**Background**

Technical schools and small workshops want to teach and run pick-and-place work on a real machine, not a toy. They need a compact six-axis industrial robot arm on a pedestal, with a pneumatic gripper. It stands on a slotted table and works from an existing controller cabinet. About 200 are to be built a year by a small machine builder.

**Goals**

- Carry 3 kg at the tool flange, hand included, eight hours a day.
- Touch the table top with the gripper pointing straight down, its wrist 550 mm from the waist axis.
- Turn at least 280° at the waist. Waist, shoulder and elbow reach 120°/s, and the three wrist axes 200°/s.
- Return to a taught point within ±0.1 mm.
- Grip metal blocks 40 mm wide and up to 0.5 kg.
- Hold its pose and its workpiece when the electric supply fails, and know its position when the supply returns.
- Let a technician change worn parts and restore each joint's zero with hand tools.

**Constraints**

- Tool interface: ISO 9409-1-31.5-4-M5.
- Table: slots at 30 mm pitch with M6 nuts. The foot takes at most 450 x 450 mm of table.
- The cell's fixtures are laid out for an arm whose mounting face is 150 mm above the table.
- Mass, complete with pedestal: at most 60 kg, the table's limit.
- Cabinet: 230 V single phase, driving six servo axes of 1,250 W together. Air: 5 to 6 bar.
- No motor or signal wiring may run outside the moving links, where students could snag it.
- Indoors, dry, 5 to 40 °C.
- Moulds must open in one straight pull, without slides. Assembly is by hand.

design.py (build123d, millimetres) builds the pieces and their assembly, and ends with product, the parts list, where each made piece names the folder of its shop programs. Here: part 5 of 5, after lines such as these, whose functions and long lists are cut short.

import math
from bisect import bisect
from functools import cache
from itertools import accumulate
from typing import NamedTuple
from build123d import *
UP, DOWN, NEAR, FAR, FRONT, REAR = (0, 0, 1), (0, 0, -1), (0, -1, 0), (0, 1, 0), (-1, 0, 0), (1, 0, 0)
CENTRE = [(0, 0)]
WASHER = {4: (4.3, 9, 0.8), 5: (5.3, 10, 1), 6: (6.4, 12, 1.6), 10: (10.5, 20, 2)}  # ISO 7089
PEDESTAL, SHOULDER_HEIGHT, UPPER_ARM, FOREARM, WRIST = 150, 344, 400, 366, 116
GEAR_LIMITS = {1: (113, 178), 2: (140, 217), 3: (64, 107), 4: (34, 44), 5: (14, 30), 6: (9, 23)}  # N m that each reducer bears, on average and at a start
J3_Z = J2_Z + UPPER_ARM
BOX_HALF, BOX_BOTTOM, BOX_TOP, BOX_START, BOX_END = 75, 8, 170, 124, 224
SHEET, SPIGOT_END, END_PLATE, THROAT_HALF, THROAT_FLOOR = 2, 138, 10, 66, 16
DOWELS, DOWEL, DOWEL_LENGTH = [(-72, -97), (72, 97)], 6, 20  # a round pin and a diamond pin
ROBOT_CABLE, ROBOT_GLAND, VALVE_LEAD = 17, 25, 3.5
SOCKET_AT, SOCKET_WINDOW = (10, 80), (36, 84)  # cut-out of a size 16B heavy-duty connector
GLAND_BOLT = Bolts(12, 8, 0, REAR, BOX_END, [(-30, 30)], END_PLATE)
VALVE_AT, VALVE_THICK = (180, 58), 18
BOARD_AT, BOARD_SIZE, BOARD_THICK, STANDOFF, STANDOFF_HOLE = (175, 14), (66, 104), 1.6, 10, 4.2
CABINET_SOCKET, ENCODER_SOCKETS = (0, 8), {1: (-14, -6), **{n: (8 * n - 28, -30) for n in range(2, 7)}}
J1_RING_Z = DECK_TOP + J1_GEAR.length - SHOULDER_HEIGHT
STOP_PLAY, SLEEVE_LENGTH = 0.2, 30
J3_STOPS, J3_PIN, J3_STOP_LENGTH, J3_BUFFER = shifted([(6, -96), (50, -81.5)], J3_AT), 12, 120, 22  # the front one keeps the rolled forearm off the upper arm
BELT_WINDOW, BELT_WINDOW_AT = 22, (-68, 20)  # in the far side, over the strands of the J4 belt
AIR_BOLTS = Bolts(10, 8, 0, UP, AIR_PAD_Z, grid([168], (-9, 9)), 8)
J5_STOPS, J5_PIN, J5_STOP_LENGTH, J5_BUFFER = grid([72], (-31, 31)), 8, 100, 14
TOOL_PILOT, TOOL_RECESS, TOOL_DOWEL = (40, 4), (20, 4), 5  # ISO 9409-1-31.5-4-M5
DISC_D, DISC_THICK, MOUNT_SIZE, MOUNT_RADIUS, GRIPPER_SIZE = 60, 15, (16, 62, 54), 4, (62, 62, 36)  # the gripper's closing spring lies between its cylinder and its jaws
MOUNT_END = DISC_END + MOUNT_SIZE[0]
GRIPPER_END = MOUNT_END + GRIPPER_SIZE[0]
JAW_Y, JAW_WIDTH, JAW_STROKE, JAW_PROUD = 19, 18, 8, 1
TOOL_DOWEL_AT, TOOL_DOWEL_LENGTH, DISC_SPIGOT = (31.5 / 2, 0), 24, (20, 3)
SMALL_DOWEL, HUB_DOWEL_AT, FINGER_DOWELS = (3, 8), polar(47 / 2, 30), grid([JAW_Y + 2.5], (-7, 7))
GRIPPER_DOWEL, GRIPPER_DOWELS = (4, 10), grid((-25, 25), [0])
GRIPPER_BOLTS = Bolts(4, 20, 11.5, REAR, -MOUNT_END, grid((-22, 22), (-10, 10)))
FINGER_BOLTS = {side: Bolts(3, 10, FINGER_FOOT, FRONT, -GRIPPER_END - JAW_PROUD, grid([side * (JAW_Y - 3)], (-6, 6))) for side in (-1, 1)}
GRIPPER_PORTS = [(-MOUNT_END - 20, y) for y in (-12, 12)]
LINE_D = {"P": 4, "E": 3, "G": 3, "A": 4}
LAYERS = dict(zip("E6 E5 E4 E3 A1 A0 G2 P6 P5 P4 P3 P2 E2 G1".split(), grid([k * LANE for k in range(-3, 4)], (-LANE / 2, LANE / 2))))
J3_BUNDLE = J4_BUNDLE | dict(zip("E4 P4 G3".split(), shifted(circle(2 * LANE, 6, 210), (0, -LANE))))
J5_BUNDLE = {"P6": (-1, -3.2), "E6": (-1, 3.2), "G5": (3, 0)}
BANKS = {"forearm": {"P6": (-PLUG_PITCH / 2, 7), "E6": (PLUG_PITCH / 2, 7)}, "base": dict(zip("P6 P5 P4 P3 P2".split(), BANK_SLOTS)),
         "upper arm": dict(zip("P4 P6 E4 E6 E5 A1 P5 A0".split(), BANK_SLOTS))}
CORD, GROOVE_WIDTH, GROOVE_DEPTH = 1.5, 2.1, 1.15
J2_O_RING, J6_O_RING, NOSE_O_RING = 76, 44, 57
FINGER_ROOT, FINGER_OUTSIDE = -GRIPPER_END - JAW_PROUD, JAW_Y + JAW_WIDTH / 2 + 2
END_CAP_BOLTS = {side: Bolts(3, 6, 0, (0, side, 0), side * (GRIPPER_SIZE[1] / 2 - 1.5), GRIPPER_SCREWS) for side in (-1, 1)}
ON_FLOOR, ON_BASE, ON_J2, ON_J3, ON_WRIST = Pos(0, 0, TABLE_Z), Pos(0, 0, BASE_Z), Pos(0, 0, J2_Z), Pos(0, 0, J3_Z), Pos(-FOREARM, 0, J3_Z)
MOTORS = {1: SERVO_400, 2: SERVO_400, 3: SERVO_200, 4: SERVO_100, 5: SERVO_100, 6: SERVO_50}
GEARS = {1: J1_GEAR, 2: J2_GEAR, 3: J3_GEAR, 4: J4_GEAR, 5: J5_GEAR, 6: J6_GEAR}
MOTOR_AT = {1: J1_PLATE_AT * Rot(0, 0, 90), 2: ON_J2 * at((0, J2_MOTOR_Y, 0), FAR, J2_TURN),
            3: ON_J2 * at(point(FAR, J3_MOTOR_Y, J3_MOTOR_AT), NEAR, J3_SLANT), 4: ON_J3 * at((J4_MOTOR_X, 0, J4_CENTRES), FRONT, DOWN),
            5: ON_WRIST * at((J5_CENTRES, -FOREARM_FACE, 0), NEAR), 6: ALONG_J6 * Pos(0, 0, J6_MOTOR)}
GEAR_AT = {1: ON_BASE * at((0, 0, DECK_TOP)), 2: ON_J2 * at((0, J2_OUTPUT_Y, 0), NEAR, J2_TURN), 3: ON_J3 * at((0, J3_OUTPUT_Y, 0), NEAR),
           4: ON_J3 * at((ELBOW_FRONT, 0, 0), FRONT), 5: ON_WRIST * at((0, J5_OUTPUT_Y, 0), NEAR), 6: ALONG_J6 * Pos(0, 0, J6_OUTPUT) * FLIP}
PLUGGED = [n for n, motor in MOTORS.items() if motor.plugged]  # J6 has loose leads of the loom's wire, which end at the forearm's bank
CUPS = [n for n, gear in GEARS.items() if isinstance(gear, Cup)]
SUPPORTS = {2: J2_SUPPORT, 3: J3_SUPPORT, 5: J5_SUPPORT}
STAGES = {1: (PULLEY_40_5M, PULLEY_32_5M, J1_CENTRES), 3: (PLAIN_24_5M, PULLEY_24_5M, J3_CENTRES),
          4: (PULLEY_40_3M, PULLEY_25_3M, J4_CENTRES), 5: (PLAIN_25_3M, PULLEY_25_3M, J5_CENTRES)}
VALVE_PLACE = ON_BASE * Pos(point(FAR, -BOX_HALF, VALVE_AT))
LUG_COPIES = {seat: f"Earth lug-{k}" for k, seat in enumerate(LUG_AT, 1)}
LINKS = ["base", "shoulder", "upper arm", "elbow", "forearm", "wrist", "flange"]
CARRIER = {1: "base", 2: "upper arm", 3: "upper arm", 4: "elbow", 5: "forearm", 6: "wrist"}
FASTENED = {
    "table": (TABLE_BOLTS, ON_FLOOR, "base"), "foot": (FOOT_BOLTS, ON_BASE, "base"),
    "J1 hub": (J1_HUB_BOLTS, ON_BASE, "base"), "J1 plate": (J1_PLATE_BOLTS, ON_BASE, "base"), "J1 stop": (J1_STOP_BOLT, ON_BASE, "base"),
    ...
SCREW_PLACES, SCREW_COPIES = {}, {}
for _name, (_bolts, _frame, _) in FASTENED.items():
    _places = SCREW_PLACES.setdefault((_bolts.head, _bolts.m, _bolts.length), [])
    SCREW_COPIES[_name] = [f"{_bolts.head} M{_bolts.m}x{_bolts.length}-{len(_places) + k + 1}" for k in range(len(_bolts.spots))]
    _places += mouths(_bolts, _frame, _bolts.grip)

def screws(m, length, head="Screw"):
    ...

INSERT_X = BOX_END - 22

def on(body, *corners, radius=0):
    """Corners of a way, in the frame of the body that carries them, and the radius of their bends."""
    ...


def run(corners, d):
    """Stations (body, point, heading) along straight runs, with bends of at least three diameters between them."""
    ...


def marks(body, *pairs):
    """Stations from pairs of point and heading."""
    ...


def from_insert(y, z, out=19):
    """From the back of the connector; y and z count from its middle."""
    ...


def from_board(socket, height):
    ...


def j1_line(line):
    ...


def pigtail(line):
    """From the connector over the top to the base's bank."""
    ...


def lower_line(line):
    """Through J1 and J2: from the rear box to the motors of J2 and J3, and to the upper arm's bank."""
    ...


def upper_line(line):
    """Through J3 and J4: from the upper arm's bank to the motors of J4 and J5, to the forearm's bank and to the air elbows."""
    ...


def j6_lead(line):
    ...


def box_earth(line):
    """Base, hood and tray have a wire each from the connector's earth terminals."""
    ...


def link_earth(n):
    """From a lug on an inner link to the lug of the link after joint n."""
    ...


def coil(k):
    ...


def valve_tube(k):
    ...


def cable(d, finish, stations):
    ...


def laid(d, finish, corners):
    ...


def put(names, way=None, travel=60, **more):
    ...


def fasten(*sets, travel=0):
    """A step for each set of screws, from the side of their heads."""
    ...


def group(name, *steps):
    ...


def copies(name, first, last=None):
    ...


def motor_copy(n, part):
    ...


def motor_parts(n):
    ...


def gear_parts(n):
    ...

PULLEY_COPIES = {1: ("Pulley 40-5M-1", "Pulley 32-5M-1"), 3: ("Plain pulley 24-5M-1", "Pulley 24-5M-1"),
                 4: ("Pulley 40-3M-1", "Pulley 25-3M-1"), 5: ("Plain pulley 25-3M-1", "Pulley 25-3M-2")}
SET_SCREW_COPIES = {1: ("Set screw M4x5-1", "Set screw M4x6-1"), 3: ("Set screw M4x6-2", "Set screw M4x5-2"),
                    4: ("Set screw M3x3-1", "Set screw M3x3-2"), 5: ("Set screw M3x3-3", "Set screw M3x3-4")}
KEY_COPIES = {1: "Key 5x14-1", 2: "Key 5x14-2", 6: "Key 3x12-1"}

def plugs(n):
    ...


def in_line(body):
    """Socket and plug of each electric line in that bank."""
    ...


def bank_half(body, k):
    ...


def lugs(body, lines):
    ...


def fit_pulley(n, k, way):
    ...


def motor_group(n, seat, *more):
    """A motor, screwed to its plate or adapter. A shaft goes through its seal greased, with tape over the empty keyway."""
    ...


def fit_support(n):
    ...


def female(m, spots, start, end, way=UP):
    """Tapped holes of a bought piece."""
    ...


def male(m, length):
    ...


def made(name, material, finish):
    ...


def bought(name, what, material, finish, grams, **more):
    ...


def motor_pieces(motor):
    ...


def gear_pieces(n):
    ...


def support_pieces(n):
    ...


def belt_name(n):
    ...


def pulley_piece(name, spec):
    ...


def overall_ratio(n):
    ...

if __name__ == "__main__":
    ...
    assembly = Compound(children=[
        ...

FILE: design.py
        *screws(4, 30, "Button screw"),  # Button screw M4x30
        *screws(10, 30, "Stop screw"),  # Stop screw M10x30
    ])

    ORANGE, BLACK, CREAM, BLUE = "#e6401a paint", "#17181a paint", "#e4e2d0 paint", "#1f7fd0 plastic"
    SLEEVES = {"P": "#d9731a plastic", "E": "#6b4a9e plastic", "G": "green and yellow plastic", "A": BLUE}
    CAST, BAR, STEEL = "aluminium A356", "aluminium 6061-T6", "mild steel S235"
    GRIPPER = "pneumatic parallel gripper with a double-acting cylinder and a closing spring of 25 N a jaw at mid-stroke and at most 30 N open, 20 mm bore, 16 mm stroke, 0.6 MPa"
    VALVE = "5/2 solenoid valve 24 V 2.5 W with push-in fittings and silencer"
    CONNECTOR = "heavy-duty connector 16B, 72 poles 250 V 10 A, with latches"
    EFFICIENCY, OVERLOAD = 0.75, 1.7

    pieces = {}
    for name, material, finish in [
        ("Floor plate", STEEL, CREAM), ("Column", STEEL, CREAM), ("Top plate", STEEL, CREAM), ("Base", CAST, BLACK), ("Box hood", "aluminium 5052-H32", BLACK),
        ("Box tray", "aluminium 5052-H32", BLACK), ("Connector plate", BAR, BLACK), ("Battery board", "FR4", "green plastic"),
        *[(name, CAST, ORANGE) for name in ("Shoulder", "Upper arm", "Elbow", "Forearm", "Wrist body")], ("J6 adapter", BAR, ORANGE),
        *[(name, "ABS", ORANGE) for name in ("Near dome", "Far dome", "Forearm cover")], ("Elbow cap", "PA12", ORANGE),
        *[(name, "ABS", "#17181a plastic") for name in ("Near arm cover", "Far arm cover")],
        *[(name, BAR, "aluminium") for name in ("J2 output cap", "J2 motor adapter", "J1 motor plate", "J3 motor plate", "J4 motor plate", "J5 motor plate",
                                                "Tension bar", "Adapter disc", "Gripper mount", "Finger")],
        *[(name, "steel C45", "blackened steel") for name in ("J2 ring", "J3 ring", "J5 ring", "J6 hub", "Tool flange", "Tension block", "J6 zero gauge")],
        *[(name, STEEL, "zinc steel") for name in ("Bridge", "Socket plate")], *[(name, "steel DC01", "zinc steel") for name in ("Cable clamp", "Socket clamp")],
        ("Bridge liner", "PET", "white plastic"), *[(f"J{n} sleeve", "acetal (POM)", "white plastic") for n in range(1, 6)],
    ]:
        pieces |= made(name, material, finish)
    for n in MOTORS:
        pieces |= motor_pieces(MOTORS[n]) | gear_pieces(n)
    for n in SUPPORTS:
        pieces |= support_pieces(n)
    for n, (driven, _, span) in STAGES.items():
        pieces |= bought(f"J{n} belt", belt_name(n), "rubber CR", "black rubber", span * driven.belt / 90)
        for name, spec in zip(PULLEY_COPIES[n], STAGES[n]):
            pieces |= pulley_piece(name.rpartition("-")[0], spec)
    # Cap screws are of class 12.9 and button heads of 10.9; all but those of covers and earth lugs go in with thread locker, as do set screws and nuts
    pieces |= {f"{head} M{m}x{length}": {"bought": f"{'ISO7380' if head == 'Button screw' else 'ISO4762'} M{m}x{length}"} for head, m, length in SCREW_PLACES}
    pieces["Screw M6x20"]["hosted"] = True  # in the table's T-nuts
    pieces["Stop screw M10x30"]["finish"] = ORANGE
    pieces |= {f"Washer M{m}": {"bought": f"ISO7089 M{m}"} for m in WASHER}
    for size in ("M3x6", "M6x20", "M10x30"):
        pieces[f"Screw {size}"]["finish"] = "zinc steel"
    pieces |= {f"Set screw M{size}": {"bought": f"ISO4026 M{size}"} for size in ("3x3", "4x5", "4x6")}
    pieces |= {name: {"bought": what} for name, what in {
        "Nut M3": "ISO4032 M3", "Nut M4": "ISO4032 M4", "Standoff": f"STANDOFF M3x{STANDOFF}", "Base dowel": f"ISO2338 {DOWEL}x{DOWEL_LENGTH}",
        "Tool dowel": f"ISO2338 {TOOL_DOWEL}x{TOOL_DOWEL_LENGTH}", "Small dowel": "ISO2338 {}x{}".format(*SMALL_DOWEL), "Gripper dowel": "ISO2338 {}x{}".format(*GRIPPER_DOWEL),
        "J2 O ring": f"ORING {J2_O_RING}x{CORD}", "J6 O ring": f"ORING {J6_O_RING}x{CORD}",
        "Nose O ring": f"ORING {NOSE_O_RING}x{CORD}"}.items()}
    for piece in [
        *[bought(f"Motor {half}", f"keyed power {half} with latch, coded for its axis, 2 x 3 poles at 3 mm, 250 V 5 A", "PBT-GF30", "black plastic", 4) for half in ("plug", "socket")],
        *[bought(f"Encoder {half}", f"keyed round signal {half} with latch, coded for its axis, 6 poles and screen, 30 V", "PBT-GF30", "grey plastic", 4) for half in ("plug", "socket")],
        bought("Air union", "push-in straight union, 4 mm tube", "PBT-GF30", "black plastic", 3),
        bought("Key 5x14", "parallel key DIN 6885 A 5 x 5 x 14", "steel C45", "steel", 2.5), bought("Key 3x12", "parallel key DIN 6885 A 3 x 3 x 12", "steel C45", "steel", 0.8),
        bought("Diamond pin", f"ground diamond dowel pin {DOWEL} m6 x {DOWEL_LENGTH}", "steel", "steel", 4),
        bought("Belt plug", f"blanking plug {BELT_WINDOW}", "PA6", "#e6401a plastic", 1),
        bought("J2 shaft seal", "radial shaft seal 14 x 24 x 6", "rubber NBR", "black rubber", 3), bought("J6 shaft seal", "radial shaft seal 8 x 16 x 5", "rubber NBR", "black rubber", 1),
        *[bought(f"J{n} grease cap", f"sealing cap {GEARS[n].bore} x 4", "rubber NBR", "black rubber", GEARS[n].bore ** 2 / 250) for n in CUPS],
        bought("J3 stop pin", f"ground dowel pin {J3_PIN} m6 x {J3_STOP_LENGTH}, quenched and tempered", "steel 42CrMo4", "steel", 106),
        bought("J5 stop pin", f"hardened dowel pin DIN 6325 {J5_PIN} x {J5_STOP_LENGTH}", "bearing steel 100Cr6", "steel", 39),
        *[bought(name, f"polyurethane buffer tube {pin} x {buffer} x {SLEEVE_LENGTH}", "TPU", "black plastic", grams)
          for name, pin, buffer, grams in (("J3 stop sleeve", J3_PIN, J3_BUFFER, 10), ("Stop sleeve", J5_PIN, J5_BUFFER, 4))],
        bought("J1 stop roller", "polyurethane buffer on a steel bush, 10 x 19 x 13", "steel", "white plastic", 9),
        bought("J2 stop roller", "polyurethane buffer on a steel bush, 10 x 22 x 13", "steel", "#e6401a plastic", 9),
        bought("Earth lug", "toothed ring terminal M4, 1.5 mm2", "copper", "zinc steel", 1),
        bought("Loom clip", "rubber-lined P-clip DIN 3016, 20 mm, M4", "steel", "black rubber", 12),
        *[bought(f"{name} wrap", "self-adhesive cellular rubber tape", "foam", "black rubber", 0.5)
          for name in ("Base socket", "Arm socket", *(f"{grip} loom" for grip in ("Base", "Shoulder", "Arm", "Forearm", "J2", "J3", "J4", "J5")))],
        bought("Spacer", "spacer sleeve 4.3 x 8 x 20", "steel", "zinc steel", 5), bought("Cable tie", "cable tie 4.8 x 160", "PA6", "white plastic", 1, flexible=True),
        bought("Robot socket", CONNECTOR, "aluminium A380", "#8f9396 paint", 260),
        bought("Robot plug", CONNECTOR, "aluminium A380", "#8f9396 paint", 330, threads=[{**female(12, CENTRE, 120, 111)[0], "d": ROBOT_GLAND}]),
        bought("Plug gland", f"cable gland M{ROBOT_GLAND}", "brass", "chrome", 65, threads=[{**male(12, 8)[0], "d": ROBOT_GLAND}]),
        bought("Valve lead gland", "cable gland M12", "PA6", "black plastic", 4, threads=male(12, 8)),
        bought("Valve body", VALVE, "aluminium 6061-T6", "aluminium", 80), bought("Valve coil", VALVE, "PA6-GF30", "black plastic", 60),
        bought("Bulkhead union", "push-in bulkhead union, 4 mm tube, M10", "brass", "chrome", 12, threads=male(10, END_PLATE)),
        bought("Bulkhead elbow", "push-in swivel bulkhead elbow, 4 mm tube, M10", "brass", "chrome", 12, threads=male(10, AIR_BOLTS.length)),
        bought("Speed controller", "push-in swivel elbow with flow control, 4 mm tube, M5", "brass", "chrome", 8, threads=male(5, 4)),
        bought("Gripper body", GRIPPER, "aluminium 6061-T6", "black paint", 300, threads=[
            *female(4, GRIPPER_BOLTS.spots, -MOUNT_END, -MOUNT_END - 11, REAR), *female(5, GRIPPER_PORTS, GRIPPER_SIZE[2] / 2, GRIPPER_SIZE[2] / 2 - 7),
            *[hole for side, bolts in END_CAP_BOLTS.items() for hole in female(3, bolts.spots, bolts.level, bolts.level - side * 8.5, FAR)]]),
        bought("Gripper jaw", GRIPPER, "steel", "steel", 30, threads=female(3, FINGER_BOLTS[1].spots, FINGER_ROOT, FINGER_ROOT + 8, REAR)),
    ]:
        pieces |= piece

    bodies = {
        "base": [],
        "shoulder": ["Shoulder-1", "Near dome-1", "Far dome-1", "Bridge-1", "Bridge liner-1", "Shoulder loom wrap-1", "Cable tie-1", *copies("Spacer", 2), "J2 output cap-1",
                     "J1 flexspline-1", "J1 sleeve-1", "J2 flexspline-1", "J2 grease cap-1", "J2 bearing outer ring-1"],
        "upper arm": ["Upper arm-1", "Near arm cover-1", "Far arm cover-1", "J2 stop roller-1", "J2 circular spline-1", "J2 motor adapter-1", "J2 shaft seal-1", "J2 O ring-1",
                      "J2 ring-1", "J2 bearing inner ring-1", "J2 circlip-1", "J2 sleeve-1", "J2 loom wrap-1", "J3 circular spline-1", "J3 motor plate-1", "J3 belt-1",
                      "J3 bearing outer ring-1", "Cable clamp-1", "Arm loom wrap-1", *copies("J3 stop pin", 2), *copies("J3 stop sleeve", 2), *copies("Washer M4", 4),
                      "Socket plate-1", "Socket clamp-2", "Arm socket wrap-1", *copies("Air union", 2)],
        "elbow": ["Elbow-1", "Elbow cap-1", "Belt plug-1", "J3 flexspline-1", "J3 grease cap-1", "J3 ring-1", "J3 bearing inner ring-1", "J3 circlip-1", "J3 sleeve-1", "J3 loom wrap-1",
                  "J4 circular spline-1", "J4 motor plate-1", "J4 belt-1", *copies("Washer M4", 5, 6)],
        "forearm": ["Forearm-1", *copies("Forearm cover", 2), "J4 flexspline-1", "J4 sleeve-1", "J5 circular spline-1", "J5 motor plate-1", "J5 belt-1", "Tension block-1",
                    "J5 bearing outer ring-1", "Cable clamp-2", *copies("Bulkhead elbow", 2), *copies("J5 stop pin", 2), *copies("Stop sleeve", 2),
                    "Forearm loom wrap-1", "J4 loom wrap-1", *copies("Washer M4", 7, 10)],
        "wrist": ["Wrist body-1", "J5 flexspline-1", "J5 grease cap-1", "J5 ring-1", "J5 bearing inner ring-1", "J5 circlip-1", "J5 sleeve-1", "J5 loom wrap-1", "J6 adapter-1",
                  "J6 shaft seal-1", "J6 O ring-1", "Nose O ring-1", "J6 circular spline-1"],
        "flange": ["J6 flexspline-1", "J6 grease cap-1", "J6 hub-1", "Small dowel-1", "Tool flange-1", "Tool dowel-1", "Adapter disc-1", "Gripper mount-1", *copies("Gripper dowel", 2),
                   "Gripper body-1", *copies("Speed controller", 2)],
        "far jaw": ["Gripper jaw-1", "Finger-1", *copies("Small dowel", 2, 3)],
        "near jaw": ["Gripper jaw-2", "Finger-2", *copies("Small dowel", 4, 5)],
    }
    for (body, _), name in LUG_COPIES.items():
        bodies[body].append(name)
    for body in BANKS:
        bodies[body] += bank_half(body, 0) + bank_half(body, 1)
    for n in MOTORS:
        bodies[CARRIER[n]] += [motor_copy(n, "stator"), motor_copy(n, "brake"), motor_copy(n, "encoder"), *plugs(n) * (n in PLUGGED)]
        if n in STAGES:
            bodies[f"J{n} input"] = [f"J{n} wave generator-1", PULLEY_COPIES[n][0], SET_SCREW_COPIES[n][0]]
            bodies[f"J{n} rotor"] = [motor_copy(n, "rotor"), PULLEY_COPIES[n][1], SET_SCREW_COPIES[n][1]]
        else:
            bodies[f"J{n} input"] = [f"J{n} wave generator-1", motor_copy(n, "rotor")]
    for n, name in KEY_COPIES.items():
        bodies[f"J{n} rotor" if n in STAGES else f"J{n} input"].append(name)
    for name, (_, _, body) in FASTENED.items():
        bodies[body] += SCREW_COPIES[name]

    # Number: name, frame, axis, range, degrees a second
    AXES = {1: ("waist", ON_J2 * Pos(0, 0, J1_RING_Z - 15), UP, [-165, 165], 180), 2: ("shoulder", ON_J2, NEAR, [-90, 90], 150),
            3: ("elbow", ON_J3, NEAR, [-180, 50], 180), 4: ("forearm roll", GEAR_AT[4] * Pos(0, 0, 23), FRONT, [-120, 120], 225),
            5: ("wrist bend", ON_WRIST, NEAR, [-120, 120], 225), 6: ("tool roll", GEAR_AT[6] * Pos(0, 0, 6), FRONT, [-360, 360], 360)}
    joints, couples, drives = [], [], []
    for n, (name, frame, axis, limits, speed) in AXES.items():
        hinge = lambda title, on, moves, place: {"name": title, "type": "hinge", "on": on, "moves": moves, "at": list(place.position), "axis": list(axis)}
        gear, geared = GEARS[n], MOTORS[n].torque * overall_ratio(n) * EFFICIENCY
        rated, peak = (round(min(pair)) for pair in zip((geared, OVERLOAD * geared), GEAR_LIMITS[n]))
        # Where the flexspline is the output the input turns against it; the housing of J2 rides on the arm
        joints += [{**hinge(name, LINKS[n - 1], LINKS[n], frame), "range": limits}, hinge(f"J{n} input", CARRIER[n], f"J{n} input", GEAR_AT[n] * Pos(0, 0, 20))]
        couples.append({"follows": f"J{n} input", "drive": name, "ratio": gear.ratio * (1 if n == 2 else -1), "between": [f"J{n} wave generator-1", f"J{n} flexspline-1"], "unit": True})
        if n in STAGES:
            joints.append(hinge(f"J{n} rotor", CARRIER[n], f"J{n} rotor", MOTOR_AT[n]))
            couples.append({"follows": f"J{n} rotor", "drive": f"J{n} input", "between": list(PULLEY_COPIES[n][::-1]), "belt": f"J{n} belt-1"})
        drives.append({"joint": name, "by": motor_parts(n)[:2], "rated": rated, "peak": peak, "speed": speed, "brake": True})
    for k, (name, axis) in enumerate((("far jaw", NEAR), ("near jaw", FAR))):
        joints.append({"name": name, "type": "slide", "on": "flange", "moves": name, "at": [-FOREARM - GRIPPER_END + 9, -axis[1] * JAW_Y, J3_Z], "axis": list(axis), "range": [0, JAW_STROKE]})
        drives.append({"joint": name, "by": ["Gripper body-1", f"Gripper jaw-{k + 1}"], "rated": 67, "peak": 75, "speed": 80})  # air and spring

    order = [
        put("Floor plate-1"), put("Column-1", UP), put("Top plate-1", UP), put(["Base dowel-1", "Diamond pin-1"], UP), put(copies("Washer M6", 12), UP), *fasten("table"),
        group("turret", put("Shoulder-1"), put("J1 sleeve-1", DOWN, 120), put(gear_parts(1), DOWN, 120), *fasten("J1 ring")),
        motor_group(1, "J1 motor plate-1"),
        group("connectors", put("Connector plate-1"), put("Robot socket-1", REAR), *fasten("socket"), put([*copies("Bulkhead union", 2), "Valve lead gland-1"], REAR),
              put("Base socket wrap-1", in_place="wound"), put(bank_half("base", 0), UP, 20), put("Socket clamp-1", FRONT), *fasten("base bank"),
              put("J6 zero gauge-1", FRONT), *fasten("gauge")),
        group("tray", put("Box tray-1"), put(copies("Standoff", 4), DOWN), put("Battery board-1", UP), *fasten("board"), put("@connectors", UP), *fasten("floor 1", "hood 3"),
              *fasten("tray earth"), put(lugs("base", "tray"), NEAR, 20), put("Nut M4-2", NEAR, 20)),
        group("hood", put("Box hood-1"), put(["Valve body-1", "Valve coil-1"], NEAR), *fasten("valve"), put(copies("Nut M3", 2), FAR, 20),
              *fasten("hood earth"), put(lugs("base", "hood"), DOWN, 20), put("Nut M4-1", DOWN, 20)),
        # Each belt goes on while its motor's plate is loose, and is tensioned before the plate's screws are tightened
        group("stand", put("Base-1"), put("@turret", UP, 100), *fasten("J1 hub", travel=200), put(PULLEY_COPIES[1][0], DOWN, 180), put(SET_SCREW_COPIES[1][0], REAR, 130),
              put("@J1 drive", REAR, 190), put("J1 belt-1", in_place="threaded"), put(copies("Washer M5", 2), REAR, 30), *fasten("J1 plate", travel=60),
              put("Tension bar-1", REAR), *fasten("bar", "J1 tension"), put("J1 stop roller-1", REAR), *fasten("J1 stop"),
              {"put": plugs(1), "path": [[0, 0, -8], [90, 0, 0]]}, put(lugs("base", "G0"), REAR), *fasten("base earth"),
              # The lower length of the loom is threaded down from the near cheek. Its wrap is wound on and the clip closed round that before the clip is screwed down
              group("clip", put("Loom clip-1"), put("Base loom wrap-1", in_place="wound")), put("@clip", REAR), *fasten("loom clip"),
              put(lugs("base", "G1 G2"), REAR), *fasten("loom earth"), put("@tray", REAR, 120), *fasten("floor 0", "hood 1"), put(bank_half("base", 1), DOWN, 20)),
        put("@stand", UP), put(copies("Washer M10", 4), UP), *fasten("foot"),
        # J2
        group("arm", put("Upper arm-1"), put(copies("J3 stop sleeve", 2), UP, 170), put(copies("J3 stop pin", 2), NEAR, 160)),
        put("@arm", UP, 200), put("J2 stop roller-1", NEAR), *fasten("J2 stop"),
        motor_group(2, "J2 motor adapter-1", put("J2 shaft seal-1", NEAR), put("J2 O ring-1", FAR)),
        group("J2 unit", put("@J2 drive"), put(gear_parts(2), FAR), *fasten("J2 shaft", travel=50), put("J2 grease cap-1", FAR, 20)),
        put("@J2 unit", FAR, 220), *fasten("J2 flange", travel=80), put("J2 output cap-1", FAR), *fasten("J2 cap", "J2 output"), *fit_support(2),
        # J5 and J6
        motor_group(6, "J6 adapter-1", put("J6 shaft seal-1", REAR), put("J6 O ring-1", FRONT), put("Nose O ring-1", REAR)),
        motor_group(5, "J5 motor plate-1"),
        *[group(f"J{n} reducer", put(gear_parts(n)), put(f"J{n} grease cap-1", FAR, 20)) for n in (3, 5)],
        group("J6 hub", put("J6 hub-1"), put("Small dowel-1", FRONT)),  # pressed on the bench, so that the reducer's bearing takes none of the force
        group("lower arm", put("Forearm-1"), put(copies("Stop sleeve", 2), FRONT, 150), put(copies("J5 stop pin", 2), NEAR, 130), put(copies("Bulkhead elbow", 2), UP),
              put("Wrist body-1", FRONT, 120), put("@J5 reducer", NEAR), *fasten("J5 flange"), *fasten("J5 output", travel=110), *fit_support(5),
              # The wrist's earth is a short wire with both lugs crimped on; its free end, and then the leads of J6, are led out through the sleeve
              put("J5 sleeve-1", FAR), *fasten("J5 sleeve"), put(lugs("wrist", "G5"), FRONT, 100), *fasten("wrist earth", travel=100),
              put("@J6 drive", FRONT, 110), *fasten("nose", travel=60), put(gear_parts(6), FRONT), *fasten("J6 flange", "J6 shaft"), put("J6 grease cap-1", FRONT, 20),
              put("@J6 hub", FRONT), *fasten("J6 hub"), put("Tool flange-1", FRONT), *fasten("tool flange"),
              *fit_pulley(5, 0, NEAR), put("@J5 drive", NEAR, 130), put("J5 belt-1", in_place="threaded"), put(copies("Washer M4", 7, 10), NEAR), *fasten("J5 plate"),
              put("Tension block-1", NEAR), *fasten("block", "tension"),
              put("J4 sleeve-1", REAR, 100), put(gear_parts(4), REAR, 100), *fasten("J4 ring", travel=70), *fit_pulley(4, 0, REAR)),
        # J4 and J3; the J4 belt rides in between the flanges of the motor's pulley, and is guided onto the other through the window
        motor_group(4, "J4 motor plate-1"),
        group("head", put("@lower arm"), put("Elbow-1", REAR, 80), *fasten("J4 hub", travel=150)),
        put("@head", UP, 150), put("@J3 reducer", NEAR), *fasten("J3 flange"), *fasten("J3 output", travel=130), *fit_support(3), *fit_pulley(3, 0, NEAR),
        put("@J4 drive", REAR, 150), put("J4 belt-1", in_place="threaded"), *fasten("J4 tension"), put(copies("Washer M4", 5, 6), REAR, 120), *fasten("J4 plate", travel=120),
        put("Belt plug-1", FAR, 20),
        motor_group(3, "J3 motor plate-1"), put("@J3 drive", NEAR, 140), put("J3 belt-1", in_place="threaded"), put(copies("Washer M4", 4), NEAR), *fasten("J3 plate"),
        # The lower length goes on through the ring of J2 and up the arm; once the motor is plugged, its lines are laid into the sleeve through the slit
        put(plugs(2), NEAR), put("J2 sleeve-1", NEAR), *fasten("J2 sleeve"), put("J2 loom wrap-1", in_place="wound"), put(lugs("shoulder", "G1"), NEAR), *fasten("shoulder earth"),
        group("bridge", put("Bridge-1"), put("Bridge liner-1", FAR, 20)), put(copies("Spacer", 2), NEAR), put("@bridge", NEAR), *fasten("bridge"),
        put("Shoulder loom wrap-1", in_place="wound"), put("Cable tie-1", in_place="tied"),
        put(plugs(3), FAR, 110), put(lugs("upper arm", "G2"), FAR), *fasten("arm earth"), put("Socket plate-1", FAR), *fasten("bank plate"),
        # The upper length is threaded line by line, plugs first, through the fitted sleeves of J3 and J4
        put("J3 sleeve-1", FAR), *fasten("J3 sleeve"), put(plugs(4), REAR), put(plugs(5), FAR),
        put(lugs("upper arm", "G3 G4") + lugs("forearm", "G4 G5"), FAR), put(lugs("elbow", "G3"), REAR), *fasten("onward earth", "forearm earth", "elbow earth"),
        put([*(f"{grip} loom wrap-1" for grip in ("Arm", "Forearm", "J3", "J4", "J5")), "Arm socket wrap-1"], in_place="wound"),
        put(bank_half("upper arm", 0), UP, 30), {"put": bank_half("upper arm", 1), "path": [[0, 0, -8], [0, 60, 0]]}, put(copies("Air union", 2), UP, 30),
        put(bank_half("forearm", 0), REAR, 20), put(bank_half("forearm", 1), REAR, 20),
        put([*copies("Cable clamp", 2), "Socket clamp-2"], FAR), *fasten("arm clamp", "forearm clamp", "arm bank"),
        # Covers
        put("@hood", NEAR, 200), *fasten("hood 0", "hood 2", "roof 0", "roof 1"),
        put("Elbow cap-1", REAR), *fasten("elbow cap"), put(["Near dome-1", "Near arm cover-1", "Forearm cover-1"], NEAR), put(["Far dome-1", "Far arm cover-1", "Forearm cover-2"], FAR),
        *fasten("near dome", "far dome", "near arm cover", "far arm cover", "near forearm cover", "far forearm cover", travel=50),
        # Hand and plug
        group("adapter", put("Adapter disc-1"), put("Tool dowel-1", FRONT)), put("@adapter", FRONT), *fasten("disc"),
        group("mount", put("Gripper mount-1"), put(copies("Gripper dowel", 2), FRONT)),
        group("hand", put(["Gripper body-1", *copies("Gripper jaw", 2)]), *fasten("near end cap", "far end cap"), put("@mount", REAR), *fasten("gripper")),
        *[group(f"finger {k}", put(f"Finger-{k}"), put(copies("Small dowel", 2 * k, 2 * k + 1), REAR)) for k in (1, 2)],
        put("@hand", FRONT), *fasten("mount", travel=90), put(copies("Speed controller", 2), UP), put("@finger 1", FRONT), put("@finger 2", FRONT),
        *fasten("far finger", "near finger", travel=50),
        put("Robot plug-1", REAR), put("Plug gland-1", REAR),
    ]

    def pose(waist, reach, height, grip, roll=0, turn=0, seconds=1.0):
        """The tool points down, the wrist centre reach from J1 and height above J2."""
        span = math.hypot(reach, height)
        corner = lambda a, b, c: math.degrees(math.acos((a * a + b * b - c * c) / (2 * a * b)))
        shoulder, elbow = math.degrees(math.atan2(reach, height)) - corner(UPPER_ARM, span, FOREARM), 90 - corner(UPPER_ARM, FOREARM, span)
        return {"move": {"waist": waist, "shoulder": round(shoulder), "elbow": round(elbow), "forearm roll": roll, "wrist bend": round(90 - shoulder - elbow), "tool roll": turn,
                         "far jaw": grip, "near jaw": grip}, "seconds": seconds}

    product = {
        "name": "Six-axis industrial robot arm, 3 kg",
        "yearly": 200,
        "pieces": pieces,
        "bodies": bodies,
        "joins": [
            ["Column-1", "Floor plate-1", "weld"], ["Column-1", "Top plate-1", "weld"],  # MIG fillets all round
            *[[name, "Top plate-1", "press"] for name in ("Base dowel-1", "Diamond pin-1")], ["Tool dowel-1", "Adapter disc-1", "press"], ["Small dowel-1", "J6 hub-1", "press"],
            *[[name, "Gripper mount-1", "press"] for name in copies("Gripper dowel", 2)],
            *[[name, f"Finger-{k}", "press"] for k in (1, 2) for name in copies("Small dowel", 2 * k, 2 * k + 1)],
            *[[name, "Box tray-1", "press"] for name in copies("Standoff", 4)],  # self-clinching; their knurled heads are left off
            *[[f"J{n} grease cap-1", f"J{n} flexspline-1", "press"] for n in CUPS], ["Belt plug-1", "Elbow-1", "press"],
            *[[f"{wrap} wrap-1", name, "glue"] for wrap, names in {  # by the tape's own adhesive
                "Shoulder loom": ["Bridge-1"], "Arm loom": ["Upper arm-1"], "Forearm loom": ["Forearm-1", *bank_half("forearm", 0)],
                "Base socket": ["Connector plate-1", *bank_half("base", 0)], "Arm socket": ["Socket plate-1", *bank_half("upper arm", 0), *copies("Air union", 2)]}.items() for name in names],
            ["Bridge liner-1", "Bridge-1", "glue"], ["Base loom wrap-1", "Loom clip-1", "clamp"],
            *[[f"J{n} loom wrap-1", f"J{n} sleeve-1", "press"] for n in range(2, 6)],  # wound on the loom and squeezed into the bore
            ["Cable tie-1", "Bridge-1", "tie"], ["J1 sleeve-1", "Shoulder-1", "press"], ["J4 sleeve-1", "Forearm-1", "press"],
            ["J2 shaft seal-1", "J2 motor adapter-1", "press"], ["J6 shaft seal-1", "J6 adapter-1", "press"],  # the rubber's oversize is left off
            *[[f"J{n} bearing outer ring-1", fork, "press"] for n, fork in ((2, "Shoulder-1"), (3, "Upper arm-1"), (5, "Forearm-1"))],  # with retaining compound
            *[[pin, fork, "press"] for n, fork in ((3, "Upper arm-1"), (5, "Forearm-1")) for pin in copies(f"J{n} stop pin", 2)],
            *[[sleeve, pin, "press"] for sleeve, pin in zip(copies("J3 stop sleeve", 2) + copies("Stop sleeve", 2), copies("J3 stop pin", 2) + copies("J5 stop pin", 2))],
            *[[name, motor_copy(n, "brake"), "snap"] for n in PLUGGED for name in plugs(n)],
            *[[plug, socket, "snap"] for body in BANKS for socket, plug in in_line(body)],
        ],
        "joints": joints,
        "couples": couples,
        "drives": drives,
        "tools": [{"on": "Tool flange-1", "at": [-FOREARM - WRIST, 0, J3_Z], "payload_kg": 3}],
        # Rails, all from the controller's cabinet through the 72-pole connector:
        #   motors   3 x 0 to 230 V from six servo drives, behind the cabinet's 10 A breaker; limited to 4.8 A for J1 and J2, 2.7 A for J3 and 1.9 A for J4 to J6;
        #            three phases and earth, 600 V wires of 0.5 mm2, in each orange sleeve
        #   brakes   24 V, 0.3 A each, from each drive's brake output; two 600 V wires of 0.2 mm2 in the same sleeve
        #   encoders 5 V, 0.1 A and an RS-485 line each; the grey sleeve goes to the battery board, and from there each encoder has a violet one with three twisted pairs,
        #            of which that for the data has a spiral screen
        #   back-up  3.6 V, 0.4 mA, from the board's lithium cell, through its fuse, diode and resistor, in the violet sleeves
        #   valve    24 V, 0.1 A, from an output of the controller; the black lead
        #   earth    three wires of 0.5 mm2 in each yellow-green sleeve, to a toothed lug on base, hood, tray and each link; the motors' earth wires are a second path,
        #            and the connector's housing earths its plate
        # The stop buttons on cabinet and pendant and the switch of the cell's fence open a two-channel relay, which cuts the drives and the brake supply,
        # so that the brakes close.
        "cables": [
            *[laid(LINE_D[line[0]], SLEEVES[line[0]], way(line)) for way, lines in [
                (j1_line, ("P1", "E1")), (pigtail, BANKS["base"]), (lower_line, LAYERS), (upper_line, J3_BUNDLE), (j6_lead, J5_BUNDLE)] for line in lines if line[0] != "G"],
            *[laid(LINE_D["G"], SLEEVES["G"], way) for way in (*map(box_earth, ("G0", "hood", "tray")), *map(link_earth, range(1, 6)))],
            *[laid(LINE_D["A"], BLUE, valve_tube(k)) for k in (0, 1)], *[cable(LINE_D["A"], BLUE, coil(k)) for k in (0, 1)],
            laid(5, "grey plastic", from_board(CABINET_SOCKET, SOCKET_AT[1] - 22) + from_insert(BOARD_AT[1] + CABINET_SOCKET[1] - SOCKET_AT[0], -22)[:1]),
            cable(VALVE_LEAD, "black rubber", marks("base", ((VALVE_AT[0] + 39, -85, 113), REAR), ((245, -82, 113), (1, 0.2, -0.2)), ((284, -55, 68), DOWN),
                                                    ((BOX_END + 26, *GLAND_BOLT.spots[0]), FRONT))
                  + run(on("base", (BOX_END - 5, *GLAND_BOLT.spots[0]), (INSERT_X, *GLAND_BOLT.spots[0]), (INSERT_X - 14, -22, 58)) + from_insert(-8, -22, 14)[::-1], VALVE_LEAD)),
            cable(6, BLUE, marks("base", ((VALVE_AT[0] - 32, -84, 66), FRONT), ((119, -111, 58), (0, -1, -0.25)), ((150, -138, 47), (1, 0, -0.15)), ((225, -136, 45), (1, 0, 0.1)),
                                 ((355, -110, 98), (1, 0.2, 0.4)), ((440, -80, 30), DOWN), ((445, -70, -90), DOWN), ((500, -70, 3 - PEDESTAL), REAR))),
            cable(ROBOT_CABLE, "black rubber", marks("base", ((BOX_END + 146, *SOCKET_AT), REAR), ((426, SOCKET_AT[0], 24), (0.05, 0, -1)), ((430, SOCKET_AT[0], -80), DOWN),
                                           ((500, SOCKET_AT[0], ROBOT_CABLE / 2 - PEDESTAL), REAR))),
        ],
        "order": order,
        "show": [pose(50, 480, 150, 0, turn=40, seconds=1.2), pose(50, 480, -20, 0, turn=40, seconds=0.6), pose(50, 480, -20, 6, turn=40, seconds=0.3),
                 pose(0, 420, 300, 6, roll=65, turn=-60), pose(-50, 520, 150, 6, turn=-130), pose(-50, 520, -20, 6, turn=-130, seconds=0.6),
                 pose(-50, 520, -20, 0, turn=-130, seconds=0.3), {"move": dict.fromkeys(pose(0, 400, 0, 0)["move"], 0), "seconds": 1.2}],
        "stands": False,
        "mounted": ["Floor plate-1", *SCREW_COPIES["table"]],
        "part_of": "robot cell with a slotted table",
        "spec": {"grams": 53000, "volts": 230, "watts": 1250, "mates": [["Tool flange-1", "PCD 31.5"]],
                 "flows": [{"of": "air", "bar": 6, "in": list((VALVE_PLACE * Pos(-30, -9, 8)).position),
                            "out": list((ON_WRIST * Pos(*GRIPPER_PORTS[1], GRIPPER_SIZE[2] / 2 - 6)).position), "bore": 2}]},
    }
